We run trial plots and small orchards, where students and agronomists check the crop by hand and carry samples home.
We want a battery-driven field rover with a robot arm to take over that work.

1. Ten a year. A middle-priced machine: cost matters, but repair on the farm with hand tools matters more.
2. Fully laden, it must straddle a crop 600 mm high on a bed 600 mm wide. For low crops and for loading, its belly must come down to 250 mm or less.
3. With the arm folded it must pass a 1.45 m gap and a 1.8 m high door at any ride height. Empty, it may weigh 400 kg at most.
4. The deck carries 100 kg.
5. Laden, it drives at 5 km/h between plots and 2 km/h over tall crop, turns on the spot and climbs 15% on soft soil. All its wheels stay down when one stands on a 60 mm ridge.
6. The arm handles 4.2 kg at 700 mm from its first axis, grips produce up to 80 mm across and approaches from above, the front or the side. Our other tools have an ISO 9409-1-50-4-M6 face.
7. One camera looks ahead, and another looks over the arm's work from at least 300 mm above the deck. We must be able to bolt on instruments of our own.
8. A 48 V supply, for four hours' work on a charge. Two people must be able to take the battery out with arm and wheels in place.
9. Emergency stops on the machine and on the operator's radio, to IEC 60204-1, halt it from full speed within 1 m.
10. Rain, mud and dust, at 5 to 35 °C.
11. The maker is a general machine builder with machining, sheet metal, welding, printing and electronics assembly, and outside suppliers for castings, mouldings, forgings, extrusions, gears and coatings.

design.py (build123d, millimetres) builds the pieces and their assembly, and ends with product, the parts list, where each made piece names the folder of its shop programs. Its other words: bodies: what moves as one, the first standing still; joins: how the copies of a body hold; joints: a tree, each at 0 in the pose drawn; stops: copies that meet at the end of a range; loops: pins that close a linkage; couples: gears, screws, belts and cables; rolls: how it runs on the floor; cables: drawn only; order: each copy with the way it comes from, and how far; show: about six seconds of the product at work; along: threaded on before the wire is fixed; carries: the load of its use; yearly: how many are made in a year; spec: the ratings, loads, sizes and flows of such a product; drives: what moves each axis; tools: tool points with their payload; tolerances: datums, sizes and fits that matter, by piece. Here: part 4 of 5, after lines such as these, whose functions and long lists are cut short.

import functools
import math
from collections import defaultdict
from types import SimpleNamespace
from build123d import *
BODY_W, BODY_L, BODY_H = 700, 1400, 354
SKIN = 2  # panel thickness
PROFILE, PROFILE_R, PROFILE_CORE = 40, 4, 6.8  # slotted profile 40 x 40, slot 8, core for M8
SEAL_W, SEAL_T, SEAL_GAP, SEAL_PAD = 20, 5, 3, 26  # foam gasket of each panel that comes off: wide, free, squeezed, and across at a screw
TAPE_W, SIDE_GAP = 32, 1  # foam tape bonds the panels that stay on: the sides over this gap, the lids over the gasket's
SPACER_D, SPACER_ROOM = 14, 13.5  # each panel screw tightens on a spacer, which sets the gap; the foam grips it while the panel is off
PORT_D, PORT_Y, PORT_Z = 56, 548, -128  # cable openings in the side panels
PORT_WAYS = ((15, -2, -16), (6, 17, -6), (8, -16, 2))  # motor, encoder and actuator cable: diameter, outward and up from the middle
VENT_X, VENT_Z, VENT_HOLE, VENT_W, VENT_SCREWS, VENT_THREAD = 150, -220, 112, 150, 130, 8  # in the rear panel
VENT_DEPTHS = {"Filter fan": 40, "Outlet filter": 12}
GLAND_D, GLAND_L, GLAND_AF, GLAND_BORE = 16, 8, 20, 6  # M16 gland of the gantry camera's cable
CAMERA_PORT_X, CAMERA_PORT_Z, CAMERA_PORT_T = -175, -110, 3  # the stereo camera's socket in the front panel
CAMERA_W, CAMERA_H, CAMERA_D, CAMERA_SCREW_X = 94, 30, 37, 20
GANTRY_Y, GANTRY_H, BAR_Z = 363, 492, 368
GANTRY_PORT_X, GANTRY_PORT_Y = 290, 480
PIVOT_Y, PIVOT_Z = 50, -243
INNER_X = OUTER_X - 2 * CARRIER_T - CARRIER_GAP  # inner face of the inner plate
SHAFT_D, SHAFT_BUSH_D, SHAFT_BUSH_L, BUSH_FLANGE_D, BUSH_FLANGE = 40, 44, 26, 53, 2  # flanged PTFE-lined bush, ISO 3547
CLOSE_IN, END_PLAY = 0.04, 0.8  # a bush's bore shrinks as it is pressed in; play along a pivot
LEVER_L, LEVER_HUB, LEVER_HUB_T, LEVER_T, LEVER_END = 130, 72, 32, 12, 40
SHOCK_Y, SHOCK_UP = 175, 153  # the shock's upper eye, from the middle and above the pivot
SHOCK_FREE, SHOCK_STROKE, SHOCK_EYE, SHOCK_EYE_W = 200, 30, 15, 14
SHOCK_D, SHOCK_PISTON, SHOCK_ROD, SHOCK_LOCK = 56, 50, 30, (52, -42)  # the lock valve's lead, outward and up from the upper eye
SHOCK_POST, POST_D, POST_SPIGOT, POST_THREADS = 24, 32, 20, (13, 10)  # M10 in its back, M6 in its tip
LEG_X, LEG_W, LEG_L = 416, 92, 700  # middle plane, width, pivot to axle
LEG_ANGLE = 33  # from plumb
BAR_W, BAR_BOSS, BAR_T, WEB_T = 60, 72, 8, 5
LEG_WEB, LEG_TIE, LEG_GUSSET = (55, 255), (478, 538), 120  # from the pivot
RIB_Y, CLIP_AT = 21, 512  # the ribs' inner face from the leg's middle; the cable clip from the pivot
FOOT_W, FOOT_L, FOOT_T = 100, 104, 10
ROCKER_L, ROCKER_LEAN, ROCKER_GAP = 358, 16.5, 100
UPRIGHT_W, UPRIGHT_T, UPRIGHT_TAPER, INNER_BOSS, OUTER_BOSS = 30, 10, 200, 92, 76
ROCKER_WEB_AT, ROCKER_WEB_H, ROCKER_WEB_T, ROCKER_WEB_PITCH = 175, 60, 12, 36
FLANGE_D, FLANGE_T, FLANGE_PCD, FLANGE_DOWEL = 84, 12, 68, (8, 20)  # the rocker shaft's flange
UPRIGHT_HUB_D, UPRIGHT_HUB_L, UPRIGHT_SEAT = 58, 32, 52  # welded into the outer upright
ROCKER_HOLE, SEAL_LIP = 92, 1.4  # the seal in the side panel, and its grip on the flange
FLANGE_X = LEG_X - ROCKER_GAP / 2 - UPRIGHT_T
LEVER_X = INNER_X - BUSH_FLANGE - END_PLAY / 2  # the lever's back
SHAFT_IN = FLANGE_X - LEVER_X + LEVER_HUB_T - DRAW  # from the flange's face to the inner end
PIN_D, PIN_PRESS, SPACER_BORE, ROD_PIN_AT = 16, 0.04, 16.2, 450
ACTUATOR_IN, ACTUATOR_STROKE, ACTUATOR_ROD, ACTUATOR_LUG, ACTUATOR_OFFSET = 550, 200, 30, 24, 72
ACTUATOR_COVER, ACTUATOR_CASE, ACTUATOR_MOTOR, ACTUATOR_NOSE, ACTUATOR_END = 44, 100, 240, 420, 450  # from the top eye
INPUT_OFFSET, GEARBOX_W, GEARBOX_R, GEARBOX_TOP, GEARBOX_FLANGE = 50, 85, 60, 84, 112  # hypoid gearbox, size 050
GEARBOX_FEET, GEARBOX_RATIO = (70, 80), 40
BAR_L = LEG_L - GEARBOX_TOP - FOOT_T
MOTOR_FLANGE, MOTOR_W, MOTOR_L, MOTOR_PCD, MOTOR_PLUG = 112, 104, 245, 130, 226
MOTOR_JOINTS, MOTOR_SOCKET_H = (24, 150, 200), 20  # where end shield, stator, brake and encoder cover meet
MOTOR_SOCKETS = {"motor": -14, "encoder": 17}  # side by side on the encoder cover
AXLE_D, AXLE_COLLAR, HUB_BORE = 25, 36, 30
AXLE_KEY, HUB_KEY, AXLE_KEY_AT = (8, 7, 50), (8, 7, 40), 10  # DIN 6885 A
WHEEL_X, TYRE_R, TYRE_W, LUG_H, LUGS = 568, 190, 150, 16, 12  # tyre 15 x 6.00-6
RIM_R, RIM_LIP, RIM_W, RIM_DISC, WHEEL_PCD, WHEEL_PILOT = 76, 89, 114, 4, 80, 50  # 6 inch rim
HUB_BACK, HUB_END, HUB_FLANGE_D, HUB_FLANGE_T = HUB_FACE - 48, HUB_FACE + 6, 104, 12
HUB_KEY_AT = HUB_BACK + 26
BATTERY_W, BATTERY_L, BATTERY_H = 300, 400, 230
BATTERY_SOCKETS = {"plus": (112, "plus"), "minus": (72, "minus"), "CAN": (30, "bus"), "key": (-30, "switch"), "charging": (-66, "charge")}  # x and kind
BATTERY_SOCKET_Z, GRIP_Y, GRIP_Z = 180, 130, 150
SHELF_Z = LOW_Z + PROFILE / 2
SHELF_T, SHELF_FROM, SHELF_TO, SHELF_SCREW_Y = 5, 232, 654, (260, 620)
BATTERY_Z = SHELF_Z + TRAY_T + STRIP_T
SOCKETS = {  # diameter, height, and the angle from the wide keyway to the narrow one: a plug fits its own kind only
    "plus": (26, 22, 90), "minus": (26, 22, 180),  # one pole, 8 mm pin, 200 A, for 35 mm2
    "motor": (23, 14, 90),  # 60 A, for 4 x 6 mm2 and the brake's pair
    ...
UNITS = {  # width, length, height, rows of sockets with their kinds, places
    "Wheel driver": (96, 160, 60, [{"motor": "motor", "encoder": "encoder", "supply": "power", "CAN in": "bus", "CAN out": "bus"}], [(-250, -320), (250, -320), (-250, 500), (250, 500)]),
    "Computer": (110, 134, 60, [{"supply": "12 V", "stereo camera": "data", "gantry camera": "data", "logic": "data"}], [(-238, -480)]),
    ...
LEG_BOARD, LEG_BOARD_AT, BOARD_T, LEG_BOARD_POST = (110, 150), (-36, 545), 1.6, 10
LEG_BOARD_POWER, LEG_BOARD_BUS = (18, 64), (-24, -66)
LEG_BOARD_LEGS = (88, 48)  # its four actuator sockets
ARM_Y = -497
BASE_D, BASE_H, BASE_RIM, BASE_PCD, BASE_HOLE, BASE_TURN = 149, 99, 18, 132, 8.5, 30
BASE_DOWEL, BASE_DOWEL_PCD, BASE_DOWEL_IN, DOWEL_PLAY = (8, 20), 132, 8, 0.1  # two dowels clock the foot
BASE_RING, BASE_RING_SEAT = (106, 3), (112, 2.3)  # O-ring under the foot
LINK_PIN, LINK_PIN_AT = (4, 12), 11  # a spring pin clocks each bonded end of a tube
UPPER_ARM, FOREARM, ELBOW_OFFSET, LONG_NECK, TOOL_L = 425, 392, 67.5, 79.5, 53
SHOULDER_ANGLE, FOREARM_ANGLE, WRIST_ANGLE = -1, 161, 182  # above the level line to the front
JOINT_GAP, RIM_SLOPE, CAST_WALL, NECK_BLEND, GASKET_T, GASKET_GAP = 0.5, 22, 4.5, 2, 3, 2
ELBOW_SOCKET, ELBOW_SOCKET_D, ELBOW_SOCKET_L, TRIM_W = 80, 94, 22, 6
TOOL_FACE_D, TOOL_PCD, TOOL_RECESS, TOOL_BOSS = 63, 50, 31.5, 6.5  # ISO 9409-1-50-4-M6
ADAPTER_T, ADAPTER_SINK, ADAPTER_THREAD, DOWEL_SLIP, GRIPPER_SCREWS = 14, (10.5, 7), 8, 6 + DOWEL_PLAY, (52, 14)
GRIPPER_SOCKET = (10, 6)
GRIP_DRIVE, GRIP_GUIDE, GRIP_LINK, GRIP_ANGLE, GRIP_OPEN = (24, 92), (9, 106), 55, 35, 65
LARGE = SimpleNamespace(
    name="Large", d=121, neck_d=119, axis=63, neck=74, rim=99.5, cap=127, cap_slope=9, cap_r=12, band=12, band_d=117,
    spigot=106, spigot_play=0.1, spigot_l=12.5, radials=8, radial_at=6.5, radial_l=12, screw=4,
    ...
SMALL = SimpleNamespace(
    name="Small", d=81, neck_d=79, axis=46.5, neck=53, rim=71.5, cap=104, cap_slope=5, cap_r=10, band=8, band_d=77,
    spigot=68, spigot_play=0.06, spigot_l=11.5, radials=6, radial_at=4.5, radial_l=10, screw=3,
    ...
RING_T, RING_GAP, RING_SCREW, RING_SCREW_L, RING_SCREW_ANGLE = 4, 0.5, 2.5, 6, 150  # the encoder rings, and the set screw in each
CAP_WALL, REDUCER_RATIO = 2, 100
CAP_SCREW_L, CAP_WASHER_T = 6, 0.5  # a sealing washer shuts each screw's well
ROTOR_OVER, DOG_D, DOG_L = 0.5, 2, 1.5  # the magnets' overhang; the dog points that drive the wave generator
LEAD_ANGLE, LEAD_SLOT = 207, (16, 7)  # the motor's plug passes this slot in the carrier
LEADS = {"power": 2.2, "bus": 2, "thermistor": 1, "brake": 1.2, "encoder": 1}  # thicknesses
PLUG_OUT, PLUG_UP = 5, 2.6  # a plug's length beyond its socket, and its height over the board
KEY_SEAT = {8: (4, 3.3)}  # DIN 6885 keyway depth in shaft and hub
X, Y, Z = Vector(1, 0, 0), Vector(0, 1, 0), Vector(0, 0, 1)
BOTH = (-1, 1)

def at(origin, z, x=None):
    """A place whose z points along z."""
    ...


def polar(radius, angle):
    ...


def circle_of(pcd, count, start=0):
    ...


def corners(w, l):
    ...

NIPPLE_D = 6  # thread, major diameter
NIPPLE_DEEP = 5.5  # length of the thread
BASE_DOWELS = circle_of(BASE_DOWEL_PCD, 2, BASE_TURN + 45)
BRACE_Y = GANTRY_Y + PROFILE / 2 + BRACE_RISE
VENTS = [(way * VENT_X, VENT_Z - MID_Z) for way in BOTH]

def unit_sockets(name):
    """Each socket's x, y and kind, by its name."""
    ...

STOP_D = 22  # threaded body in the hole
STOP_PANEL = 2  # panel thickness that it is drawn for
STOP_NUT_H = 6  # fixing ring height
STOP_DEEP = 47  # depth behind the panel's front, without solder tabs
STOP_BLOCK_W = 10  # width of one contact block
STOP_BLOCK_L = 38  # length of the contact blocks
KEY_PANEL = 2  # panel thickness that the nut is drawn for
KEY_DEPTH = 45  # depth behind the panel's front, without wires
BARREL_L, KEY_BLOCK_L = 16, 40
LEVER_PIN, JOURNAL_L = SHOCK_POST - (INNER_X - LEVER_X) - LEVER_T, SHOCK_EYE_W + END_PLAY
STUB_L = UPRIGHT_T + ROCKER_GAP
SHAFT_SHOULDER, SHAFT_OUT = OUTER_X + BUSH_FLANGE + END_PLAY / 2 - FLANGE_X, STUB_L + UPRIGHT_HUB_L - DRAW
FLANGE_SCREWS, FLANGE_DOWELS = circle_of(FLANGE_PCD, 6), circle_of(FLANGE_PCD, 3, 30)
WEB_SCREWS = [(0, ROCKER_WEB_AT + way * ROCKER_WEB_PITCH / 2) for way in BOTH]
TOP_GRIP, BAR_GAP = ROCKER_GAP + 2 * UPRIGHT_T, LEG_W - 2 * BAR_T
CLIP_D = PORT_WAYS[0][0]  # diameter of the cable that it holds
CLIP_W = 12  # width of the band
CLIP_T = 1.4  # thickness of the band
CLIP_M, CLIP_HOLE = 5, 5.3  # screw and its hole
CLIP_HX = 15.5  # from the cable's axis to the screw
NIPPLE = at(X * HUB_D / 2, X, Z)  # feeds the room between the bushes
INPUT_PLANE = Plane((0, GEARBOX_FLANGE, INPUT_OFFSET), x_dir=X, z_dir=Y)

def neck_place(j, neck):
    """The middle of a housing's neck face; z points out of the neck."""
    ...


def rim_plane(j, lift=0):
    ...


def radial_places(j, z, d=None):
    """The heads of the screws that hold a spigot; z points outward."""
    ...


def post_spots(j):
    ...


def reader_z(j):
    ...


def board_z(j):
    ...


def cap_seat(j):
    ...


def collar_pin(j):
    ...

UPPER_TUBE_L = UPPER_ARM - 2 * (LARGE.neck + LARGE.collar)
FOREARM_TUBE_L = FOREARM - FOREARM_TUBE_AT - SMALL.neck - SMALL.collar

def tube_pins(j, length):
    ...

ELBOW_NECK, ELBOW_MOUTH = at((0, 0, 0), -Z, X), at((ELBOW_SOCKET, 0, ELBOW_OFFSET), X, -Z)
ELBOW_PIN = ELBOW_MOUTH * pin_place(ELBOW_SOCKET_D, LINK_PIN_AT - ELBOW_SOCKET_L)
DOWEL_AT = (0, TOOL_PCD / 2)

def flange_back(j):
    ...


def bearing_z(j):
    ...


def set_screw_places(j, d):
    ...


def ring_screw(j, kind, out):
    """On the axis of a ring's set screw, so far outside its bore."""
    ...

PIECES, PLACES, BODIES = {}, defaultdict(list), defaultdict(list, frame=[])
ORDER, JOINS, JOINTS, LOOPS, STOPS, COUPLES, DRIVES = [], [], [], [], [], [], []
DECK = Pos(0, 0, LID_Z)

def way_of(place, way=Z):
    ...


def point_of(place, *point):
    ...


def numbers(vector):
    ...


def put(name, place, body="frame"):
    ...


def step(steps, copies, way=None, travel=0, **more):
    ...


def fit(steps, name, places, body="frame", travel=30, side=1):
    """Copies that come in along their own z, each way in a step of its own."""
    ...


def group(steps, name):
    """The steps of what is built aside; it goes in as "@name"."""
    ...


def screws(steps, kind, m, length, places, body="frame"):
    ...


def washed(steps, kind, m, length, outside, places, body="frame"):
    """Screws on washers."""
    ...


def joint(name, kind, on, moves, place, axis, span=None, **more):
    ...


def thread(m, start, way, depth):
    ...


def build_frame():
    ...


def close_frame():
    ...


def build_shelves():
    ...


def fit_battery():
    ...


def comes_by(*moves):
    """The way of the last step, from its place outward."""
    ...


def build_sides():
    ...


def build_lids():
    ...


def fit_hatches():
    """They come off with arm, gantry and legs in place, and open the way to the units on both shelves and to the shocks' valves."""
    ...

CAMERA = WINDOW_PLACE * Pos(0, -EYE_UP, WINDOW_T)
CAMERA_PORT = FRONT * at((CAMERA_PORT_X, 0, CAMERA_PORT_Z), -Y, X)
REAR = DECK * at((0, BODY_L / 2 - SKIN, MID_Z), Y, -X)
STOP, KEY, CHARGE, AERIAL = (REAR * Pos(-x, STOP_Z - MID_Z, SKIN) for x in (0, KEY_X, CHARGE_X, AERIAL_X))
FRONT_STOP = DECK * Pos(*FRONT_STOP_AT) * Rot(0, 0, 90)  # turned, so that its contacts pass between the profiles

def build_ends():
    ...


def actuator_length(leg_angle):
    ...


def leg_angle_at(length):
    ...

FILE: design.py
def lever_angle_at(length):
    """The lever's rise above level at which the shock is so long."""
    reach = math.hypot(SHOCK_Y - PIVOT_Y, SHOCK_UP)
    return math.degrees(math.atan2(SHOCK_UP, SHOCK_Y - PIVOT_Y) - math.acos((reach ** 2 + LEVER_L ** 2 - length ** 2) / (2 * reach * LEVER_L)))


def corner(side, end):
    """The places of one leg. In each but the motor's, y points away from the robot's middle and z up along the link."""
    name = f"{'front' if end < 0 else 'rear'} {'left' if side > 0 else 'right'}"
    pivot = DECK * Pos(side * LEG_X, end * PIVOT_Y, PIVOT_Z) * Rot(0, 0, 90 - 90 * end)
    rocker, leg = pivot * Rot(-ROCKER_LEAN, 0, 0), pivot * Rot(LEG_ANGLE, 0, 0)
    top, low = point_of(rocker, 0, 0, ROCKER_L), point_of(leg, 0, 0, -ROD_PIN_AT)
    gearbox = leg * Pos(0, 0, -LEG_L)
    return SimpleNamespace(name=name, side=side, end=end, out=X * side, axis=X * end, rocker=rocker, leg=leg, gearbox=gearbox, motor=gearbox * Location(INPUT_PLANE),
                           actuator=at(top, top - low, X * end), rod=at(low, top - low, X * end))


CORNERS = [corner(side, end) for end in BOTH for side in BOTH]
WHEELS = []


def keyed(steps, key, d, place, z, body):
    name = "Key {}x{}x{}".format(*key)
    PIECES[name] = {"bought": "parallel key DIN 6885 A {} x {} x {}".format(*key), "material": "steel C45", "finish": "steel"}
    fit(steps, name, place * at((d / 2 - KEY_SEAT[key[0]][0], 0, z), X, Z), body, 12)


def build_rocker(c):
    body, shock, shock_rod = (f"{c.name} {part}" for part in ("rocker", "shock", "shock rod"))
    arm, pivot = way_of(c.rocker, Y), c.rocker.position
    upright_place = at((c.side * FLANGE_X, pivot.Y, pivot.Z), c.out, way_of(c.rocker).cross(c.out))
    step(steps := group(ORDER, body), shaft := put("Rocker shaft", upright_place, body))
    inner = fit(steps, "Inner upright", upright_place, body, SHAFT_OUT + 10)
    screws(steps, "Sunk screw", 8, 20, [upright_place * Pos(x, y, UPRIGHT_T) for x, y in FLANGE_SCREWS], body)
    dowels = fit(steps, "Flange dowel", [upright_place * Pos(x, y, (UPRIGHT_T - FLANGE_T - FLANGE_DOWEL[1]) / 2) for x, y in FLANGE_DOWELS], body)
    JOINS.extend([dowel, piece, "press"] for dowel in dowels for piece in (shaft, inner))
    step(steps, put("Rocker web", c.rocker * Pos(0, 0, ROCKER_WEB_AT), body), c.out, 30)
    screws(steps, "Button screw", 6, 20, [upright_place * at((x, y, 0), -Z) for x, y in WEB_SCREWS], body)
    step(ORDER, "@" + body, c.out, SHAFT_IN + 20)
    lever = at((c.side * LEVER_X, pivot.Y, pivot.Z), -c.out, arm)
    step(steps := group(ORDER, c.name + " lever"), put("Shock lever", lever, body))
    fit(steps, "Lever pin", lever * Pos(LEVER_L, 0, LEVER_T), body, 15)
    washed(steps, "Hexagon bolt", 10, 16, 40, lever * at((LEVER_L, 0, 0), -Z), body)
    step(ORDER, f"@{c.name} lever")
    comes_by(c.out * -100, Z * 20, Y * -900)  # along the battery's way
    washed(ORDER, "Hexagon bolt", 12, 25, 50, lever * Pos(0, 0, LEVER_HUB_T), body)
    anchor = DECK * at((c.side * (INNER_X - SHOCK_POST), c.end * SHOCK_Y, PIVOT_Z + SHOCK_UP), -c.out)
    knee = lever * Pos(LEVER_L, 0, LEVER_T + LEVER_PIN)
    top, low = (point_of(place, 0, 0, JOURNAL_L / 2) for place in (anchor, knee))
    unit = step(ORDER, [put("Shock body", at(top, top - low, c.axis), shock), put("Shock rod", at(low, top - low, c.axis), shock_rod)], -c.out, 40)
    washed(ORDER, "Cap screw", 6, 10, 22, anchor * Pos(0, 0, JOURNAL_L))
    washed(ORDER, "Cap screw", 6, 10, 22, knee * Pos(0, 0, JOURNAL_L), body)
    length = (top - low).length
    joint(body, "hinge", "frame", body, pivot, c.axis, [lever_angle_at(l) + ROCKER_LEAN for l in (SHOCK_FREE, SHOCK_FREE - SHOCK_STROKE)])
    joint(shock + " swing", "hinge", "frame", shock, top, c.axis, [-3, 3])
    # The air in the shock carries the leg. It is squeezed from 72 to 12 cm3, so one fill serves every height and load: 1.6 kN (high, empty) takes 4 of the 30 mm,
    # 2 kN (as drawn) 10, and 5 kN (lowest, laden; 25 bar) 25. The lifts level the body over that sag.
    # The lock valve is open while the legs move; it is shut without power, as drawn, and in skid turns, hard pulls and arm work
    stroke = [length - SHOCK_FREE, length - SHOCK_FREE + SHOCK_STROKE]
    joint(shock, "slide", shock, shock_rod, low, (top - low).normalized(), stroke, holds_by=unit)
    STOPS.extend({"joint": shock, "at": round(end, 2), "between": unit} for end in stroke)
    c.shock = PLACES["Shock body"][-1]
    LOOPS.append({"between": [shock_rod, body], "at": numbers(low), "axis": numbers(c.axis)})
    c.upright = upright_place


def pinned(c, name, spacer, place, grip, eye_w, body, way_in, tight_in):
    """An actuator's eye between two spacers, on a headed pin with an end screw."""
    for way in BOTH:
        step(ORDER, put(spacer, at(place + c.out * way * (eye_w / 2 + END_PLAY / 4), c.out * way), body), way_in, 60)
    JOINS.append([fit(ORDER, name, at(place + c.out * grip / 2, -c.out), body, grip + 10, side=-1), tight_in, "press"])
    washed(ORDER, "Button screw", 8, 16, 24, at(place - c.out * (grip / 2 + END_PLAY), -c.out), body)


def build_leg(c):
    rocker, body, case, rod, wheel, rotor = (f"{c.name} {part}" for part in ("rocker", "leg", "actuator", "lift rod", "wheel", "wheel rotor"))
    outward, up = way_of(c.leg, Y), way_of(c.leg)
    # MAG welded in a jig; the hub and the pin's holes are bored afterwards
    step(steps := group(ORDER, body), foot := put("Foot plate", c.leg * Pos(0, 0, -BAR_L - FOOT_T), body))
    bars = step(steps, [put("Leg bar", c.leg * at((way * BAR_GAP / 2, 0, 0), X * way, Y * way), body) for way in BOTH], up, 30)
    hub = fit(steps, "Leg hub", c.leg * at((0, 0, 0), X, Y), body, LEG_W + 10)
    ribs = [fit(steps, name, c.leg * at((0, way * RIB_Y, -middle), Y * way, X), body) for name, way, middle in
            (("Leg web", 1, sum(LEG_WEB) / 2), ("Leg web", -1, sum(LEG_WEB) / 2), ("Leg tie", 1, sum(LEG_TIE) / 2), ("Leg gusset", -1, BAR_L - LEG_GUSSET / 2))]
    JOINS.extend([piece, side_bar, "weld"] for piece in (foot, hub, *ribs) for side_bar in bars)
    JOINS.extend([bush, hub, "press"] for bush in fit(steps, "Leg bush", [c.leg * at((way * LEG_W / 2, 0, 0), -X * way) for way in BOTH], body, side=-1))
    fit(steps, "Grease nipple", c.leg * at((0, 0, 0), X, Y) * NIPPLE, body, 10)
    step(ORDER, "@" + body, c.out, SHAFT_OUT + 10)
    outer = c.upright * Pos(0, 0, STUB_L)
    step(steps := group(ORDER, c.name + " upright"), upright_copy := put("Outer upright", outer, rocker))
    JOINS.append([fit(steps, "Upright hub", outer, rocker), upright_copy, "weld"])  # MAG, all round its collar; the square is broached afterwards
    step(ORDER, f"@{c.name} upright", c.out, UPRIGHT_HUB_L + 10)
    screws(ORDER, "Button screw", 6, 20, [outer * Pos(x, y, UPRIGHT_T) for x, y in WEB_SCREWS], rocker)
    washed(ORDER, "Hexagon bolt", 12, 25, 50, outer * Pos(0, 0, UPRIGHT_HUB_L), rocker)
    unit = [put("Actuator " + part, c.actuator, case) for part in ("case", "eye", "tube", "nose")] + [put("Actuator rod", c.rod, rod)]
    step(ORDER, unit, (way_of(c.actuator, Y) + way_of(c.actuator)).normalized(), 200)
    pinned(c, "Top pin", "Top spacer", c.actuator.position, TOP_GRIP, ACTUATOR_LUG, rocker, Z, upright_copy)
    pinned(c, "Rod pin", "Rod spacer", c.rod.position, LEG_W, ACTUATOR_ROD, body, outward, bars[way_of(c.leg, X).dot(c.out) > 0])
    length = actuator_length(LEG_ANGLE)
    joint(body, "hinge", rocker, body, c.leg.position, c.axis, [leg_angle_at(l) - LEG_ANGLE for l in (ACTUATOR_IN + ACTUATOR_STROKE, ACTUATOR_IN)])
    joint(case, "hinge", rocker, case, c.actuator.position, c.axis, [-5, 35])
    joint(c.name + " lift", "slide", case, rod, c.rod.position, way_of(c.rod), [length - ACTUATOR_IN - ACTUATOR_STROKE, length - ACTUATOR_IN])
    LOOPS.append({"between": [rod, body], "at": numbers(c.rod.position), "axis": numbers(c.axis)})
    DRIVES.append({"joint": c.name + " lift", "by": [unit[0], unit[-1]], "rated": 10000, "peak": 10000, "speed": 7, "brake": True})  # its screw locks itself in place of a brake

    axle = at(c.gearbox.position, c.out, up)
    gears = [put("Gearbox case", c.gearbox, body), put("Gearbox output", axle, wheel), put("Gearbox pinion", c.motor, rotor), put("Gearbox cap", c.gearbox * at((0, -GEARBOX_R, INPUT_OFFSET), -Y), body)]
    step(ORDER, gears + [put("Gearbox seal", c.gearbox * at(X * way * GEARBOX_W / 2, X * way), body) for way in BOTH], -up, 30)
    screws(ORDER, "Cap screw", 8, 20, [c.gearbox * Pos(x, y, GEARBOX_TOP + FOOT_T) for x, y in corners(*GEARBOX_FEET)], body)
    motor = [put("Wheel motor", c.motor, body), put("Motor shaft", c.motor, rotor)]
    step(ORDER, motor + [put(f"{kind.capitalize()} socket", motor_socket(c, kind), body) for kind in MOTOR_SOCKETS], outward, 60)
    for way in BOTH:
        screws(ORDER, "Cap screw", 8, 20, [c.motor * Pos(x, y, 10) for x, y in circle_of(MOTOR_PCD, 4, 45) if x * way > 0], body)
        comes_by(outward * 24, way_of(c.motor, X) * way * 60)
    step(steps := group(ORDER, c.name + " axle"), put("Axle", axle, wheel))
    keyed(steps, AXLE_KEY, AXLE_D, axle, AXLE_KEY_AT, wheel)
    keyed(steps, HUB_KEY, HUB_BORE, axle, HUB_KEY_AT, wheel)
    fit(steps, "Wheel hub", axle, wheel, 70)
    washed(steps, "Hexagon bolt", 10, 20, 40, axle * Pos(0, 0, HUB_END), wheel)
    step(ORDER, f"@{c.name} axle", c.out, 110)
    washed(ORDER, "Hexagon bolt", 10, 20, 40, axle * at((0, 0, -LEG_W / 2), -Z), wheel)
    middle = axle * Pos(0, 0, WHEEL_X - LEG_X)
    _, tyre = step(ORDER, [put("Rim", middle, wheel), put("Tyre", at(middle.position, X, -Y), wheel)], c.out, 110)
    screws(ORDER, "Hexagon bolt", 10, 16, [middle * Pos(x, y, RIM_DISC / 2) for x, y in circle_of(WHEEL_PCD, 4, 45)], wheel)
    joint(wheel, "hinge", body, wheel, axle.position, X)
    joint(rotor, "hinge", body, rotor, c.motor.position, outward)
    COUPLES.append({"follows": rotor, "drive": wheel, "ratio": GEARBOX_RATIO, "between": [gears[2], gears[1]], "unit": True})
    DRIVES.append({"joint": wheel, "by": motor, "rated": 130, "peak": 200, "speed": 500, "brake": True})  # 3.6 and 5.5 N m x 40 x 0.92
    WHEELS.append([wheel, tyre])
    clip = c.leg * at((0, RIB_Y + WEB_T, -CLIP_AT), Y, -Z)
    fit(ORDER, "Cable clip", clip, body)
    screws(ORDER, "Button screw", CLIP_M, 10, clip * Pos(CLIP_HX, 0, 2 * CLIP_T + 0.2), body)


def motor_socket(c, kind):
    return c.motor * at((MOTOR_SOCKETS[kind], -MOTOR_W / 2, MOTOR_PLUG), -Y)


# ---- Arm
def heading(angle):
    """A direction in the arm's plane, so many degrees above the level line to the front."""
    return Vector(0, -math.cos(math.radians(angle)), math.sin(math.radians(angle)))


ALONG_UPPER, ALONG_FORE, ALONG_WRIST = heading(SHOULDER_ANGLE), heading(FOREARM_ANGLE), heading(WRIST_ANGLE)
BASE_PLACE = DECK * Pos(0, ARM_Y, 0)
AXIS_1 = BASE_PLACE * Pos(0, 0, BASE_H + JOINT_GAP)
AXIS_2 = at(point_of(AXIS_1, LARGE.neck + JOINT_GAP, 0, LARGE.axis), X, ALONG_UPPER)
AXIS_3 = at(point_of(AXIS_2, UPPER_ARM, 0, 0), X, -ALONG_UPPER)
ELBOW = at(point_of(AXIS_3, 0, 0, -JOINT_GAP), -X, ALONG_FORE)
AXIS_4 = at(point_of(ELBOW, FOREARM, 0, ELBOW_OFFSET - SMALL.axis), -X, -ALONG_FORE)
AXIS_5 = at(point_of(AXIS_4, 0, 0, -JOINT_GAP - LONG_NECK) + ALONG_WRIST * SMALL.axis, -ALONG_WRIST, -X)
AXIS_6 = at(point_of(AXIS_5, 0, 0, -JOINT_GAP - SMALL.neck) - X * SMALL.axis, X, -ALONG_WRIST)
TOOL = at(point_of(AXIS_6, 0, 0, -JOINT_GAP), -X, Z)
GRIPPER = TOOL * Pos(0, 0, TOOL_L + ADAPTER_T)
FOLD = FOREARM_ANGLE - SHOULDER_ANGLE
MODULES = [  # name, size, housing, its place, its body, the output's body, the driven link's x, range
    ("base", LARGE, "Large housing", AXIS_1, "shoulder link", "frame", X, (-360, 360)),
    ("shoulder", LARGE, "Large housing", AXIS_2, "upper arm", "shoulder link", Z, (-360, 360)),
    ("elbow", LARGE, "Large housing", AXIS_3, "upper arm", "forearm", ALONG_FORE, (0, 2 * FOLD)),
    ("wrist 1", SMALL, "Small housing", AXIS_4, "forearm", "wrist link 1", way_of(AXIS_5), (-360, 360)),
    ("wrist 2", SMALL, "Long housing", AXIS_5, "wrist link 1", "wrist link 2", way_of(AXIS_6), (-360, 360)),
    ("wrist 3", SMALL, "Small housing", AXIS_6, "wrist link 2", "tool", Z, (-360, 360)),
]
TORQUE = {"Large": (140, 200), "Small": (24, 40)}


def dog_screw_length(j):
    return round((j.socket_d - j.input_d) / 2 + DOG_L + 0.5)


def build_module(k):
    """One joint, built on the bench: the drive goes into the housing's mouth, the boards follow from behind."""
    name, j, shell, place, body, output, x_dir, span = MODULES[k]
    rotor, turned_place, axis = name + " rotor", at(place.position, way_of(place), x_dir), way_of(place)

    def part(kind):
        return f"{j.name} {kind}"

    def ring(spots, z, flip=False):
        return [place * at((x, y, z), -Z if flip else Z, X) for x, y in spots]

    def encoder_ring(steps, kind, carried_by):
        fit(steps, part(kind + " encoder ring"), place, carried_by, 40)
        screws(steps, "Set screw", RING_SCREW, RING_SCREW_L, place * ring_screw(j, kind, RING_SCREW_L), carried_by)

    steps = group(ORDER, name)
    step(steps, shell_copy := put(shell, place, body))
    drive = group(steps, name + " drive")
    case, disc, wave = step(drive, [put(part("reducer"), place, body), put(part("reducer output"), turned_place, output), put(part("reducer input"), place, rotor)])
    step(shaft_steps := group(drive, name + " shaft"), shaft := put(part("rotor shaft"), place, rotor))
    race = place * Pos(0, 0, j.tube_bearing_z)
    tube_inner, tube_outer = step(shaft_steps, [put(part("tube bearing inner"), race, output), put(part("tube bearing outer"), race, rotor)], -axis, 40)
    step(drive, f"@{name} shaft", axis, 30)
    fit(drive, f"Dog screw M3x{dog_screw_length(j)}", [place * p for p in set_screw_places(j, j.input_d + 2 * (dog_screw_length(j) - DOG_L))], rotor, 12)
    magnets = fit(drive, part("rotor"), place, rotor, 60)
    step(stator_steps := group(drive, name + " stator"), carrier := put(part("motor carrier"), place, body))
    stator = step(stator_steps, [put(part("stator"), place, body), *[put(part("winding"), place * Pos(0, 0, z), body) for z in (j.stack_z - j.winding, j.stack_z + j.stack)]], -axis, 70)[0]
    step(drive, f"@{name} stator", axis, 95)
    inner, outer = step(drive, [put(part("bearing inner"), place * Pos(0, 0, bearing_z(j)), rotor), put(part("bearing outer"), place * Pos(0, 0, bearing_z(j)), body)], axis, 30)
    _, brake_disc = step(drive, [put(part("brake"), place, body), put(part("brake disc"), place, rotor)], axis, 30)
    screws(drive, "Cap screw", j.post, j.brake_screw, ring(circle_of(j.brake_pcd, 3), j.back_z + j.brake_t), body)
    encoder_ring(drive, "motor", rotor)
    fit(drive, f"Standoff M{j.post}x{j.posts[0]}", ring(post_spots(j), j.back_z), body)
    step(steps, f"@{name} drive", -axis, 110)
    screws(steps, j.bolt, j.screw, j.bolt_l, ring(circle_of(j.pcd, j.bolts, 180 / j.bolts), j.seat - j.flange_t, True), body)
    JOINS.append([fit(steps, part("joint seal"), place, body, 20, side=-1), shell_copy, "press"])
    step(flange_steps := group(steps, name + " output"), flange := put(part("output flange"), turned_place, output))
    tube = fit(flange_steps, part("cable tube"), turned_place, output)
    step(steps, f"@{name} output", -axis, 120)
    screws(steps, "Cap screw", j.screw, j.out_l + 2, [turned_place * at((x, y, flange_back(j)), -Z) for x, y in circle_of(j.out_pcd, j.bolts)], output)
    fit(steps, part("encoder reader"), place * Pos(0, 0, reader_z(j)), body, 50)
    encoder_ring(steps, "output", output)
    fit(steps, f"Standoff M{j.post}x{j.posts[1]}", ring(post_spots(j), reader_z(j) + BOARD_T), body)
    fit(steps, part("drive board"), place * Pos(0, 0, board_z(j) + BOARD_T) * Rot(180, 0, 0), body, 40, side=-1)
    fit(steps, f"Standoff M{j.post}x{j.posts[2]}", ring(post_spots(j), board_z(j) + BOARD_T), body)
    JOINS.extend([[stator, carrier, "glue"], [magnets, shaft, "glue"], [brake_disc, shaft, "glue"], [tube, flange, "glue"],
                  [inner, shaft, "press"], [outer, carrier, "press"], [tube_inner, tube, "press"], [tube_outer, shaft, "press"]])
    on, moves = (output, body) if k < 2 else (body, output)
    joint(name, "hinge", on, moves, place.position, axis, span)
    joint(rotor, "hinge", body, rotor, place.position, axis)
    COUPLES.append({"follows": rotor, "drive": name, "ratio": REDUCER_RATIO if k < 2 else -REDUCER_RATIO, "between": [wave, disc], "unit": True})
    DRIVES.append({"joint": name, "by": [stator, magnets], "rated": TORQUE[j.name][0], "peak": TORQUE[j.name][1], "speed": 180, "brake": True})
    return "@" + name


def close_cap(k):
    """When the leads to both neighbours are plugged in."""
    _, j, _, place, body, *_ = MODULES[k]
    step(ORDER, put(f"{j.name} gasket", place * Location(rim_plane(j)), body), way_of(place), 60)
    fit(ORDER, f"{j.name} cap", place, body, 60)
    wells = [place * Pos(x, y, cap_seat(j) + CAP_WALL) for x, y in post_spots(j)]
    fit(ORDER, f"{j.name} cap washer", wells, body, 20)
    screws(ORDER, "Button screw", j.post, CAP_SCREW_L, [well * Pos(0, 0, CAP_WASHER_T) for well in wells], body)


def spring_pin(steps, place, body, *through):
    pin_copy = fit(steps, "Spring pin", place, body, 16)
    JOINS.extend([pin_copy, piece, "press"] for piece in through)


def close_neck(j, face, body):
    """The screws round a spigot, and the band that is stretched over them; face's z points out of the neck."""
    screws(ORDER, "Sunk screw", j.screw, j.radial_l, [face * p for p in radial_places(j, -j.radial_at)], body)
    step(ORDER, put(f"{j.name} band", face, body), in_place="opened")  # stretched over the joint


def build_arm():
    dowels = fit(ORDER, "Base dowel", [BASE_PLACE * Pos(x, y, BASE_DOWEL_IN - BASE_DOWEL[1]) for x, y in BASE_DOWELS])
    JOINS.extend([dowel, "Arm plate-1", "press"] for dowel in dowels)
    fit(ORDER, "Base ring", BASE_PLACE * Pos(0, 0, BASE_RING_SEAT[1] / 2))
    fit(ORDER, "Arm base", BASE_PLACE)
    screws(ORDER, "Cap screw", 8, 35, [BASE_PLACE * Pos(x, y, BASE_RIM) for x, y in circle_of(BASE_PCD, 4, BASE_TURN)])
    step(ORDER, build_module(0), Z, 30)
    close_neck(LARGE, BASE_PLACE * Pos(0, 0, BASE_H), "frame")
    step(ORDER, build_module(1), X, 30)
    close_neck(LARGE, AXIS_1 * neck_place(LARGE, LARGE.neck), "shoulder link")
    close_cap(0)
    necks = [place * neck_place(LARGE, LARGE.neck) for place in (AXIS_2, AXIS_3)]
    start = necks[0] * Pos(0, 0, LARGE.collar)
    step(steps := group(ORDER, "upper arm"), tube := put("Upper arm tube", start, "upper arm"))
    for collar, place in zip(fit(steps, "Large collar", [necks[0], necks[1] * Rot(0, 0, 180)], "upper arm", 40, side=-1), tube_pins(LARGE, UPPER_TUBE_L)):
        JOINS.append([collar, tube, "glue"])
        spring_pin(steps, start * place, "upper arm", tube, collar)
    step(ORDER, "@upper arm", ALONG_UPPER, 30)
    close_neck(LARGE, necks[0], "upper arm")
    step(ORDER, build_module(2), ALONG_UPPER, 30)
    close_neck(LARGE, necks[1], "upper arm")
    neck, mouth = AXIS_4 * neck_place(SMALL, SMALL.neck), ELBOW * ELBOW_MOUTH
    step(steps := group(ORDER, "forearm"), elbow := put("Elbow", ELBOW, "forearm"))
    tube = fit(steps, "Forearm tube", mouth * Pos(0, 0, -ELBOW_SOCKET_L), "forearm")
    trim, collar = fit(steps, "Elbow trim", mouth, "forearm", FOREARM_TUBE_L), fit(steps, "Small collar", neck * Rot(0, 0, 180), "forearm", side=-1)
    JOINS.extend([piece, tube, "glue"] for piece in (elbow, trim, collar))
    spring_pin(steps, ELBOW * ELBOW_PIN, "forearm", elbow, tube)
    spring_pin(steps, neck * Rot(0, 0, 180) * collar_pin(SMALL), "forearm", tube, collar)
    step(ORDER, "@forearm", -X, 30)
    close_neck(LARGE, ELBOW * ELBOW_NECK, "forearm")
    step(ORDER, build_module(3), ALONG_FORE, 30)
    close_neck(SMALL, neck, "forearm")
    step(ORDER, build_module(4), X, 30)
    close_neck(SMALL, AXIS_5 * neck_place(SMALL, LONG_NECK), "wrist link 1")
    step(ORDER, build_module(5), ALONG_WRIST, 30)
    close_neck(SMALL, AXIS_6 * neck_place(SMALL, SMALL.neck), "wrist link 2")
    flange = fit(ORDER, "Tool flange", TOOL, "tool")
    close_neck(SMALL, TOOL * at((0, 0, 0), -Z, X), "tool")
    face = TOOL * Pos(0, 0, TOOL_L)
    JOINS.append([fit(ORDER, "Dowel", face * Pos(*DOWEL_AT, -5), "tool"), flange, "press"])
    fit(ORDER, "Tool adapter", face, "tool")
    screws(ORDER, "Cap screw", 6, 16, [face * Pos(x, y, ADAPTER_T - ADAPTER_SINK[1]) for x, y in circle_of(TOOL_PCD, 4, 45)], "tool")


def build_gripper():
    unit, links = [put("Gripper body", GRIPPER, "tool")], []
    for number, turn in ((1, 0), (2, 180)):
        half = GRIPPER * Rot(0, 0, turn)
        drive, guide, finger = (f"finger {number}{part}" for part in (" link", " guide", " tip"))
        drive_place, guide_place = (half * Pos(0, *pivot) * Rot(-GRIP_ANGLE, 0, 0) for pivot in (GRIP_DRIVE, GRIP_GUIDE))
        tip, axis, span = drive_place * Pos(0, 0, GRIP_LINK) * Rot(GRIP_ANGLE, 0, 0), way_of(half, X), (GRIP_ANGLE - GRIP_OPEN, GRIP_ANGLE)
        links.append(put("Gripper drive link", drive_place, drive))
        unit += [links[-1], put("Gripper guide link", guide_place, guide), put("Gripper finger", tip, finger), put("Gripper pad", tip, finger)]
        joint(f"finger {number}", "hinge", "tool", drive, drive_place.position, axis, span)
        joint(guide, "hinge", "tool", guide, guide_place.position, axis, span)
        joint(finger, "hinge", drive, finger, tip.position, -axis, span)
        LOOPS.append({"between": [finger, guide], "at": numbers(point_of(guide_place, 0, 0, GRIP_LINK)), "axis": numbers(axis)})
    step(ORDER, unit, way_of(GRIPPER), 30)
    screws(ORDER, "Cap screw", 4, 12, [GRIPPER * Pos(x, y, 6) for x, y in corners(*GRIPPER_SCREWS)], "tool")
    COUPLES.append({"follows": "finger 2", "drive": "finger 1", "ratio": 1, "between": links[::-1], "unit": True})
    DRIVES.append({"joint": "finger 1", "by": [unit[0], links[0]], "rated": 15, "peak": 15, "speed": 60, "brake": True})  # 2 x 140 N x 55 mm; its gearbox locks itself in place of a brake


build_frame()
build_shelves()
close_frame()
build_sides()
for leg in CORNERS:
    build_rocker(leg)
fit_battery()
build_lids()
for leg in CORNERS:
    build_leg(leg)
build_ends()
fit_hatches()
build_arm()
build_gripper()
for module in range(1, len(MODULES)):
    close_cap(module)


BEND = 3.5  # bend radius, in diameters
# Inside the body the cables are tied to the frame every 150 mm; the ties are left out
CABLES = []
RED_WIRE, BLACK_WIRE, WHITE_WIRE, GREY_WIRE, VIOLET_WIRE, YELLOW_WIRE = (f"{colour} rubber" for colour in ("red", "black", "white", "grey", "#6a3d9a", "yellow"))


def laid(body, place, radius, *points):
    """A run on one body: straight from point to point, with a bend of that radius at each corner."""
    points = [point_of(place, *p) for p in points]
    ways = [(b - a).normalized() for a, b in zip(points, points[1:])]
    run = [(points[0], ways[0])]
    for p, before, after in zip(points[1:], ways, ways[1:]):
        if (half := math.radians(before.get_angle(after)) / 2) > 0.01:
            reach, inward = radius * math.tan(half), (after - before).normalized()
            run += [(p - before * reach, before), (p + inward * radius * (1 / math.cos(half) - 1), (before + after).normalized()), (p + after * reach, after)]
    run.append((points[-1], ways[-1]))
    return [[body, numbers(p), numbers(way)] for k, (p, way) in enumerate(run) if k == 0 or (p - run[k - 1][0]).length > 0.5]


def backward(run):
    return [[body, point, numbers(-Vector(way))] for body, point, way in reversed(run)]


def cable(d, finish, *runs):
    CABLES.append({"d": d, "finish": finish, "through": [point for run in runs for point in run]})

def plug(unit, label, copy=0):
    """The mouth of a unit's socket."""
    (x, y), (dx, dy, kind) = UNITS[unit][4][copy], unit_sockets(unit)[label]
    return x + dx, y + dy, SHELF_Z + SHELF_T + UNITS[unit][2] + SOCKETS[kind][1]


def board_plug(x, y, height):
    return LEG_BOARD_AT[0] + x, LEG_BOARD_AT[1] + y, SHELF_Z + SHELF_T + LEG_BOARD_POST + BOARD_T + height


def lane(x, z, end, rear=420):
    """Between the carrier plates, past the battery and the arm's controller, toward one end."""
    return [(x, -225, z), (x, rear, z)][::end]


def rise(point, z):
    return point, (*point[:2], z)


def link(d, finish, start, end, z, lane_x=None):
    """From one socket up to the height z, over to another and down into it."""
    way = lane(lane_x, z, 1 if end[1] > 0 else -1, min(420, max(start[1], end[1]) - 60)) if lane_x else ()
    cable(d, finish, laid("frame", DECK, BEND * d, *rise(start, z), *way, *rise(end, z)[::-1]))


def wire_body():
    plus, minus, management, enable, charge = ((x, -BATTERY_L / 2 - SOCKETS[kind][1], BATTERY_Z + BATTERY_SOCKET_Z) for x, kind in BATTERY_SOCKETS.values())
    z = plus[2]
    cable(11, RED_WIRE, laid("frame", DECK, 40, plus, (plus[0], -330, z), *rise(plug("Fuse holder", "in"), z)[::-1]))
    cable(11, BLACK_WIRE, laid("frame", DECK, 36, minus, (minus[0], -300, z + 18), (286, -300, z + 18), (286, 440, z + 18), *rise(plug("Distribution block", "minus"), z + 18)[::-1]))
    cable(5, VIOLET_WIRE, laid("frame", DECK, 20, management, (management[0], -280, z), *rise(plug("Wheel driver", "CAN out", 0), z)[::-1]))
    link(11, RED_WIRE, plug("Fuse holder", "out"), plug("Contactor", "in"), -168)
    link(11, RED_WIRE, plug("Contactor", "out"), plug("Distribution block", "plus"), -148, 290)
    link(4, RED_WIRE, plug("Fuse holder", "control"), plug("Control converter", "plus"), -205)
    link(4, BLACK_WIRE, plug("Distribution block", "control"), plug("Control converter", "minus"), -158, 276)
    link(10, BLACK_WIRE, plug("Distribution block", "front right"), plug("Wheel driver", "supply", 0), -80, -282)
    link(10, BLACK_WIRE, plug("Distribution block", "front left"), plug("Wheel driver", "supply", 1), -114, 286)
    link(10, BLACK_WIRE, plug("Distribution block", "rear right"), plug("Wheel driver", "supply", 2), -70)
    link(10, BLACK_WIRE, plug("Distribution block", "rear left"), plug("Wheel driver", "supply", 3), -188)
    link(9, BLACK_WIRE, plug("Distribution block", "lift"), plug("Lift converter", "in"), -192)
    link(8, BLACK_WIRE, plug("Distribution block", "arm"), plug("Arm controller", "supply"), -108)
    link(9, RED_WIRE, plug("Lift converter", "out"), board_plug(*LEG_BOARD_POWER, 11.8), -208)
    link(5, GREY_WIRE, plug("Control converter", "computer"), plug("Computer", "supply"), -60)
    link(5, GREY_WIRE, plug("Control converter", "relay"), plug("Safety relay", "supply"), -186)
    link(5, GREY_WIRE, plug("Control converter", "logic"), plug("Logic controller", "supply"), -72, 276)
    link(5, YELLOW_WIRE, plug("Safety relay", "contactors"), plug("Contactor", "coils"), -154)
    link(5, YELLOW_WIRE, plug("Safety relay", "logic"), plug("Logic controller", "relay"), -140, 238)
    link(5, YELLOW_WIRE, plug("Safety relay", "radio"), plug("Radio receiver", "stop"), -128, 244)
    link(6, GREY_WIRE, plug("Computer", "logic"), plug("Logic controller", "computer"), -114, -282)
    link(5, GREY_WIRE, plug("Radio receiver", "logic"), plug("Logic controller", "radio"), -98)
    link(5, GREY_WIRE, plug("Inertial unit", "logic"), plug("Logic controller", "inertial"), -140)
    link(6, GREY_WIRE, plug("Logic controller", "arm"), plug("Arm controller", "logic"), -118)
    link(5, VIOLET_WIRE, plug("Logic controller", "legs"), board_plug(*LEG_BOARD_BUS, 7), -178)
    link(5, VIOLET_WIRE, plug("Logic controller", "wheels"), plug("Wheel driver", "CAN in", 2), -160)
    link(5, VIOLET_WIRE, plug("Wheel driver", "CAN out", 2), plug("Wheel driver", "CAN in", 3), -150)
    link(5, VIOLET_WIRE, plug("Wheel driver", "CAN out", 3), plug("Wheel driver", "CAN in", 1), -202, 278)
    link(5, VIOLET_WIRE, plug("Wheel driver", "CAN out", 1), plug("Wheel driver", "CAN in", 0), -48)
    fan = point_of(DECK.inverse() * REAR * Pos(VENTS[0]), VENT_HOLE / 2 - 3, VENT_HOLE / 2 - 3, SKIN - VENT_DEPTHS["Filter fan"])
    cable(3, GREY_WIRE, laid("frame", DECK, 12, *rise(plug("Logic controller", "fan"), fan.Z), (fan.X, fan.Y - 22, fan.Z), fan))
    start, entry = plug("Safety relay", "front button"), point_of(DECK.inverse() * FRONT_STOP, STOP_BLOCK_W / 2, STOP_BLOCK_L / 2, 8 - STOP_DEEP)
    cable(5, YELLOW_WIRE, laid("frame", DECK, 17, *rise(start, -80), (start[0], entry.Y, -80), (start[0], entry.Y, entry.Z), entry))
    button = point_of(DECK.inverse() * STOP, 0, STOP_BLOCK_L / 2, 8 - STOP_DEEP)
    cable(5, YELLOW_WIRE, laid("frame", DECK, 20, *rise(plug("Safety relay", "button"), -50), *lane(260, -50, 1), *rise((button.X + 5, button.Y, button.Z), -50)[::-1]))
    terminal, inlet, aerial = (point_of(DECK.inverse() * place, *point) for place, point in ((KEY, (0, KEY_BLOCK_L / 2, 8 - KEY_DEPTH)), (CHARGE, (0, 0, -BARREL_L)), (AERIAL, (0, 0, -BARREL_L))))
    cable(4, YELLOW_WIRE, laid("frame", DECK, 16, enable, (enable[0], -228, z), (enable[0], -228, -52), (-262, -228, -52), (-262, 440, -52), (terminal.X, 600, -52), *rise(tuple(terminal), -52)[::-1]))
    cable(9, RED_WIRE, laid("frame", DECK, 32, charge, (charge[0], -262, z), (-266, -262, z + 14), (-266, 400, z + 14), (inlet.X, 620, inlet.Z), inlet))
    cable(3, BLACK_WIRE, laid("frame", DECK, 20, *rise(plug("Radio receiver", "aerial"), aerial.Z), (aerial.X, 620, aerial.Z), aerial))
    # The stereo camera has a lead on each side of its socket, each with a loop: the nose and the front panel come 300 mm away before they are unplugged
    lens = point_of(DECK.inverse() * CAMERA, -35, 0, CAMERA_D + 5)
    outside, inside = (point_of(DECK.inverse() * CAMERA_PORT, 0, 0, z) for z in (CAMERA_PORT_T + SOCKETS["data"][1], -BARREL_L - SOCKETS["data"][1]))
    loop, turn = (lens.Y + 30, -320), outside.Y - 55
    cable(5, BLACK_WIRE, laid("frame", DECK, 25, lens, (lens.X, loop[0], lens.Z), (lens.X, *loop), (outside.X, turn, loop[1]), (outside.X, turn, outside.Z), outside))
    cable(5, BLACK_WIRE, laid("frame", DECK, 16, inside, (inside.X, -380, inside.Z), (inside.X - 36, -380, inside.Z), *rise(plug("Computer", "stereo camera"), inside.Z)[::-1]))
    eye_top, under = BAR_Z + 23, BAR_Z - PROFILE / 2 - 4
    cable(6, BLACK_WIRE, laid("frame", DECK, 20, *rise(plug("Computer", "gantry camera"), -89), (-280, -225, -89), (-280, 225, -89), (GANTRY_PORT_X, GANTRY_Y, -89), (GANTRY_PORT_X, GANTRY_PORT_Y, -89),
                              (GANTRY_PORT_X, GANTRY_PORT_Y, BRACE_Y - GANTRY_PORT_Y), (GANTRY_PORT_X, GANTRY_Y, BRACE_Y - GANTRY_Y), (GANTRY_PORT_X, GANTRY_Y, under - 30),
                              (GANTRY_PORT_X - 30, GANTRY_Y - 25, under), (44, GANTRY_Y - 25, under), (41, GANTRY_Y - 30, eye_top + 22), (0, GANTRY_Y - 30, eye_top + 22), (0, GANTRY_Y - 30, eye_top)))


def wire_lock(c, z, lane_x=None):
    """From the logic controller to a shock's lock valve."""
    valve, way_out = (point_of(DECK.inverse() * c.shock, 0, SHOCK_LOCK[0] + out, SHOCK_LOCK[1]) for out in (3, 18))
    way = [*lane(lane_x, z, -1)[:1], (lane_x, way_out.Y, z)] if lane_x else []
    cable(4, GREY_WIRE, laid("frame", DECK, 12, *rise(plug("Logic controller", c.name + " lock"), z), *way, (way_out.X, way_out.Y, z), way_out, valve),
          laid(c.name + " shock", c.shock, 0, (0, SHOCK_LOCK[0] + 0.4, SHOCK_LOCK[1]), (0, *SHOCK_LOCK)))


def wire_leg(k, c):
    """Motor power with the brake, the encoder and the actuator leave by the port in the side panel."""
    leg, case, inner = f"{c.name} leg", f"{c.name} actuator", -c.side * c.end

    def through_port(way, start, back, down, *between):
        """From a socket out by the port, and so far back and down toward the leg."""
        d, dy, dz = PORT_WAYS[way]
        x, y, z = BODY_W / 2 + 4 * d + 5, PORT_Y + dy, PORT_Z + dz
        return laid("frame", DECK, 4 * d, *rise(start, z), *(lane(between[0], z, -1) if between else ()), *((c.side * px, c.end * py, pz) for px, py, pz in ((290 + dy / 2, y, z), (x, y, z), (x + 4, y - back, z - down))))

    power, encoder = (point_of(c.leg.inverse() * motor_socket(c, kind), 0, 0, MOTOR_SOCKET_H) for kind in MOTOR_SOCKETS)
    clip_y, radius = RIB_Y + WEB_T + CLIP_T + CLIP_D / 2, 3.1 * CLIP_D
    loop = (radius + CLIP_W / 2) * inner  # it swings through the clip from the leg's inner side to its outer
    cable(PORT_WAYS[0][0], WHITE_WIRE, through_port(0, plug("Wheel driver", "motor", k), 55, 70),
          laid(leg, c.leg, radius, (loop, clip_y + 140, 270 - CLIP_AT), (loop, clip_y + 95, 200 - CLIP_AT), (loop, clip_y + 100, -CLIP_AT), (loop, clip_y, -CLIP_AT), (-loop, clip_y, -CLIP_AT),
               (-loop, clip_y + 80, -CLIP_AT), (power.X, power.Y, -CLIP_AT), power))
    cable(PORT_WAYS[1][0], BLACK_WIRE, through_port(1, plug("Wheel driver", "encoder", k), 35, 70),
          laid(leg, c.leg, 24, (30 * inner, encoder.Y - 110, encoder.Z + 250), (30 * inner, encoder.Y - 140, encoder.Z + 130), (encoder.X, encoder.Y, encoder.Z + 55), encoder))
    start = board_plug(c.side * LEG_BOARD_LEGS[0] / 2, c.end * LEG_BOARD_LEGS[1] / 2, 10)
    gland = -ACTUATOR_MOTOR - 8
    cable(PORT_WAYS[2][0], BLACK_WIRE, through_port(2, start, 65, 60, *[c.side * 288] * (c.end < 0)),
          laid(case, c.actuator, 40, (0, ACTUATOR_OFFSET + 90, gland - 115), (0, ACTUATOR_OFFSET, gland - 115), (0, ACTUATOR_OFFSET, gland)))


ASIDE = {"power": 0, "bus": 2.6}  # from joint to joint the bus lead lies beside the power lead


def from_socket(j, name, out):
    """The mouth of a socket on a drive board, and the point so far beyond its plug."""
    x, y, facing = j.plugs[name]
    return [Vector(x, y, board_z(j) + BOARD_T + PLUG_UP) + Vector(polar(far, facing)) for far in (0, PLUG_OUT + out)]


def by_tube(k, lead, aside):
    """From a joint's board through its hollow shaft; it leaves the output flange so far aside."""
    _, j, _, place, body, output, _, _ = MODULES[k]
    start, turn = from_socket(j, "tube " + lead, 3 * LEADS[lead])
    return laid(body, place, 3 * LEADS[lead], start, turn, (turn.X, turn.Y, j.back_z - 10)) + laid(output, Pos(aside) * place, 0, (0, 0, 10), (0, 0, 0))


def by_neck(k, lead, out):
    """From a joint's board down past its motor and so far out along its neck. It is laid in the housing before the drive goes in."""
    _, j, _, place, body, _, _, _ = MODULES[k]
    y, z = ASIDE[lead], j.axis + ASIDE[lead]
    return laid(body, place, 3 * LEADS[lead], *from_socket(j, "neck " + lead, 3 * LEADS[lead]), (j.cable_x, y, j.back_z), (j.cable_x, y, z), (out, y, z))


def wire_joint(j, place, body):
    """Motor, thermistor, brake and encoder leads come round the board's rim, and are plugged in from above once it is fitted."""
    winding, reader = j.stack_z + j.stack + j.winding, reader_z(j) + BOARD_T
    for name, finish, spot, low, high in (("motor", RED_WIRE, polar(j.lead_r, LEAD_ANGLE - 3), winding, j.back_z + 7), ("thermistor", WHITE_WIRE, polar(j.lead_r, LEAD_ANGLE + 8), winding, j.back_z + 6),
                                          ("brake", YELLOW_WIRE, polar(j.brake_d / 2 - 2, 155), j.back_z + j.brake_t, reader), ("encoder", GREY_WIRE, polar(j.post_pcd / 2 - 3 * j.post, 60), reader, reader + 3.5)):
        d, (x, y, facing) = LEADS.get(name, j.motor_lead), j.plugs[name]
        along, across, _ = Vector(x, y).rotate(Axis.Z, -facing)
        start, turn = from_socket(j, name, max(3 * d, math.sqrt((j.board_d / 2 + 2 * d) ** 2 - across ** 2) - along - PLUG_OUT))
        cable(d, finish, laid(body, place, 3 * d, (*spot, low), (*spot, high), (turn.X, turn.Y, high + 2), turn, start))


def wire_arm():
    for (lead, d), z in zip(list(LEADS.items())[:2], (-60, -65)):  # over the battery's way out
        aside, far = ASIDE[lead], SMALL.cable_x + 3 * d + 1

        def beside(k):
            return way_of(MODULES[k][3], Y + Z) * aside

        cable(d, GREY_WIRE, laid("frame", DECK, 12, *rise(plug("Arm controller", "arm " + lead), z), (-280, 225, z), (-280, -225, z), (aside, ARM_Y, z), (aside, ARM_Y, BASE_H / 2)), backward(by_tube(0, lead, X * aside)))
        cable(d, GREY_WIRE, by_neck(0, lead, LARGE.neck - 8), backward(by_tube(1, lead, beside(0))))
        cable(d, GREY_WIRE, by_neck(1, lead, UPPER_ARM / 3), backward(by_neck(2, lead, UPPER_ARM / 3)))
        cable(d, GREY_WIRE, by_tube(2, lead, way_of(ELBOW, -Y) * aside), laid("forearm", ELBOW, 40, (0, -aside, 20), (0, -aside, ELBOW_OFFSET), (FOREARM / 2, -aside, ELBOW_OFFSET)), backward(by_neck(3, lead, FOREARM / 3)))
        for k in (3, 4):
            cable(d, GREY_WIRE, by_tube(k, lead, beside(k + 1)), backward(by_neck(k + 1, lead, far)))
    cable(LEADS["bus"], GREY_WIRE, by_tube(5, "bus", Vector()), laid("tool", GRIPPER, 0, (0, 0, -ADAPTER_T), (0, 0, -GRIPPER_SOCKET[1])))
    for _, j, _, place, body, *_ in MODULES:
        wire_joint(j, place, body)


wire_body()
for number, leg in enumerate(CORNERS):
    wire_leg(number, leg)
wire_lock(CORNERS[0], -160, -250)
wire_lock(CORNERS[1], -66, 258)
wire_lock(CORNERS[2], -100)
wire_lock(CORNERS[3], -102)
wire_arm()


# ================================================================ What each piece is
GREEN, BLACK, GREY, BLUE, RED = "#4c8f55 paint", "#232426 paint", "#6d6d70 paint", "#8fbadb paint", "#b3261c paint"
BRIGHT, EXTRUDED, SHEET, STEEL = "aluminium 6061-T6", "aluminium 6063-T6", "aluminium 5052-H32", "structural steel S355"


def made(material, finish, *names):
    for name in names:
        PIECES[name] = {"folder": name.lower().replace(" ", "_"), "material": material, "finish": finish}


def bought(unit, *parts, **more):
    """The parts of one bought unit: name, material, finish, grams and, if it has any, threads."""
    for name, material, finish, grams, *threads in parts:
        PIECES[name] = {"bought": unit, "material": material, "finish": finish, "grams": grams, **({"threads": threads[0]} if threads else {}), **more}


def sized(*kinds):
    return [f"{j.name} {kind}" for j in (LARGE, SMALL) for kind in kinds]


made(EXTRUDED, "aluminium", "Top rail", "Bottom rail", "Cross member", "Arm beam", "Corner post", "Tie beam", "Gantry post", "Gantry bar", "Gantry brace", "Panel rib", "Tail rib", "Side rib", "Hatch ledge")
made(SHEET, GREEN, "Lid", "Front hatch", "Rear hatch", "Rear lid", "Floor panel", "Side panel", "Front panel", "Rear panel", "Nose", "Nose cheek", "Nose hook")
made(SHEET, "aluminium", "Left nose bracket", "Right nose bracket", "Front shelf", "Rear shelf", "Battery tray", "Gantry shim")
made(STEEL, "zinc steel", "Carrier plate")
made(STEEL, BLACK, "Inner upright", "Outer upright", "Upright hub", "Rocker web", "Leg bar", "Leg web", "Leg tie", "Leg gusset", "Foot plate", "Leg hub")
made("alloy steel 42CrMo4", "zinc steel", "Rocker shaft", "Axle", "Top pin", "Rod pin", "Shock post", "Lever pin")  # from quenched and tempered bar
made("stainless steel 303", "stainless steel", "Battery stud")
made("steel C45", "zinc steel", "Wheel hub")
made("phosphor bronze", "bronze", "Leg bush")
made("acetal (POM)", "black plastic", "Top spacer", "Rod spacer", "Slide strip", "Battery guide")
made("aluminium 7075-T6", "aluminium", "Shock lever", "Bearing sleeve", *sized("rotor shaft", "output flange"))
made(BRIGHT, "aluminium", "Arm plate", "Carrier spacer", "Arm base", "Upper arm tube", "Forearm tube", "Tool flange", "Tool adapter", *sized("motor carrier", "cable tube"))
made(BRIGHT, GREY, *sized("collar"))
made("aluminium A356", GREY, "Large housing", "Small housing", "Long housing", "Elbow")
made("PA12", BLUE, *sized("cap"))
made("PA12", "#2c2c30 plastic", "Sensor window", "Elbow trim")
made("foam", "black rubber", "Front hatch gasket", "Rear hatch gasket", "Floor gasket", "Front gasket", "Rear gasket", *sized("gasket"))  # closed-cell EPDM
made("foam", "black rubber", "Lid tape", "Rear lid tape", "Side tape")  # closed-cell acrylic, adhesive on both faces: it seals by its bond, and needs no squeeze
made("rubber EPDM", "black rubber", "Hatch pad")
made("FR4", "green", "Leg board", *sized("drive board"))

PIECES.update({"Clinch nut": {"bought": "CLINCH M6"}, "Window stud": {"bought": "STUD M4x12", "finish": GREEN}, "Lock nut": {"bought": "ISO10511 M4"}, "Dowel": {"bought": "ISO2338 6x10"},
               "Base dowel": {"bought": "ISO2338 {}x{}".format(*BASE_DOWEL)}, "Flange dowel": {"bought": "ISO2338 {}x{}".format(*FLANGE_DOWEL)}})
for name, gap in (("Panel spacer", SEAL_GAP), ("Side spacer", SIDE_GAP)):
    bought(f"aluminium round spacer M6 x {gap}, plain, outside {SPACER_D}", (name, "aluminium", "aluminium", round(0.32 * gap, 1)))
bought("T-slot nut with spring ball for profile, slot 8, M6", ("Slot nut", "mild steel", "zinc steel", 13, [thread(6, (0, 0, 1.2), -Z, 7.6)]))
bought("three-way corner connector for profile 40 x 40", ("Corner cube", "aluminium", "aluminium", 125))
bought(f"cable gland M{GLAND_D} x 1.5, IP68, for cables of 4 to 8, with lock nut", ("Cable gland", "pa6", "black plastic", 7, [{"male": True, "d": GLAND_D, "pitch": 1.5, "from": [0, 0, 0], "to": [0, 0, -GLAND_L]}]),
       ("Gland nut", "pa6", "black plastic", 1.5, [{"male": False, "d": GLAND_D, "pitch": 1.5, "from": [0, 0, -SKIN], "to": [0, 0, -SKIN - 5]}]))
bought(f"sealing grommet with lip for a {ROCKER_HOLE} mm hole and an {FLANGE_D} mm shaft, {SKIN} mm panel", ("Rocker seal", "rubber NBR", "black rubber", 10), flexible=True)
bought("O-ring {} x {}, NBR 70".format(*BASE_RING), ("Base ring", "rubber NBR", "black rubber", 3))
bought(f"flanged bush ISO 3547, steel back with PTFE lining, {SHAFT_D} x {SHAFT_BUSH_D} x {SHAFT_BUSH_L}, runs dry, 140 MPa", ("Shaft bush", "steel", "bronze", 60))
bought("spring pin ISO 8752 {} x {}".format(*LINK_PIN), ("Spring pin", "spring steel", "steel", 0.7))
for length in map(dog_screw_length, (LARGE, SMALL)):
    bought(f"set screw with dog point ISO 4028 M3 x {length}", (f"Dog screw M3x{length}", "alloy steel", "blackened steel", round(0.04 * length, 2), [{**thread(3, (0, 0, 0), -Z, length - DOG_L), "male": True}]))
VENT_THREADS = [thread(4, (x, y, 0), Z, VENT_THREAD) for x, y in corners(VENT_SCREWS, VENT_SCREWS)]
bought(f"filter fan {VENT_W} x {VENT_W}, IP54, 12 V 4 W, 60 m3/h", ("Filter fan", "ABS", "#3a3d42 plastic", 320, VENT_THREADS))
bought(f"outlet filter {VENT_W} x {VENT_W}, IP54", ("Outlet filter", "ABS", "#3a3d42 plastic", 170, VENT_THREADS))
bought("split cable entry grommet {} x {} with strain relief, for cables of {}, {} and {}".format(PORT_D, SKIN, *[d for d, _, _ in PORT_WAYS]), ("Port grommet", "rubber", "black rubber", 32), flexible=True)
bought("grease nipple M6, DIN 71412 A, straight", ("Grease nipple", "steel", "zinc steel", 3.1, [{**thread(NIPPLE_D, (0, 0, 0), -Z, NIPPLE_DEEP), "male": True}]))
bought(f"nylon P-clip {CLIP_D} mm, {CLIP_W} wide, M{CLIP_M}, black", ("Cable clip", "pa6", "black plastic", 1.57), flexible=True)
for post, length in {(j.post, length) for j in (LARGE, SMALL) for length in j.posts} | {(3, LEG_BOARD_POST)}:
    stud = {**thread(post, (0, 0, 0), -Z, 5), "male": True}
    bought(f"hexagon standoff M{post} x {length}, male and female", (f"Standoff M{post}x{length}", "brass", "brass", round(0.17 * length, 1), [stud, thread(post, (0, 0, length), -Z, min(length - 0.6, 6))]))
bought("stereo camera, baseline 50, 12 V 2 W", ("Stereo camera", "aluminium", "black plastic", 150, [thread(3, (way * CAMERA_SCREW_X, CAMERA_H / 2, CAMERA_D / 2), -Y, 7) for way in BOTH]))
bought("driving camera 12 V 1 W", ("Gantry camera", "ABS", "black plastic", 25))
bought("operator's tablet", ("Tablet", "ABS", "black plastic", 550), prop=True)
BARREL = [{"male": True, "d": STOP_D, "pitch": 1.5, "from": [0, 0, -13], "to": [0, 0, -0.5]}]
RING_NUT = ("pa6", "grey plastic", 4, [{"male": False, "d": STOP_D, "pitch": 1.5, "from": [0, 0, -STOP_PANEL - STOP_NUT_H], "to": [0, 0, -STOP_PANEL]}])
bought("emergency stop button 22 mm, 40 mm head, twist release, 2 NC", ("Stop head", "pa6", "red plastic", 14), ("Stop contacts", "pa6", "grey plastic", 28),
       ("Stop body", "pa6", "yellow plastic", 14, BARREL), ("Stop nut", *RING_NUT))
bought("panel key switch 22 mm, 2 positions, maintained, 1 NO", ("Key head", "pa6", "black plastic", 12, [{**BARREL[0], "from": [0, 0, -KEY_PANEL], "to": [0, 0, -BARREL_L]}]),
       ("Key nut", "pa6", "grey plastic", 2.5, [{**BARREL[0], "male": False, "from": [0, 0, -KEY_PANEL], "to": [0, 0, -KEY_PANEL - 4.87]}]), ("Key lock", "zinc alloy", "chrome", 24), ("Key contacts", "pa6", "grey plastic", 20))
bought("panel socket 22 mm for charging, 2 poles, 60 V 30 A, IP67, with cap", ("Charging socket", "pa6", "black plastic", 25, BARREL), ("Charging nut", *RING_NUT))
bought("panel feed-through 22 mm for data and 12 V, a keyed socket on each side, IP67", ("Camera socket", "pa6", "black plastic", 18, BARREL), ("Camera nut", *RING_NUT))
bought("puck aerial 2.4 GHz, 48 x 16, for a 22 mm hole", ("Aerial", "ABS", "black plastic", 40, BARREL), ("Aerial nut", *RING_NUT))
bought("lithium iron phosphate battery 51.2 V 100 Ah, 200 A, with protection, thermistors, key input, fused charging port, CAN and carrying grips", ("Battery", "steel", "#30343a paint", 43000))
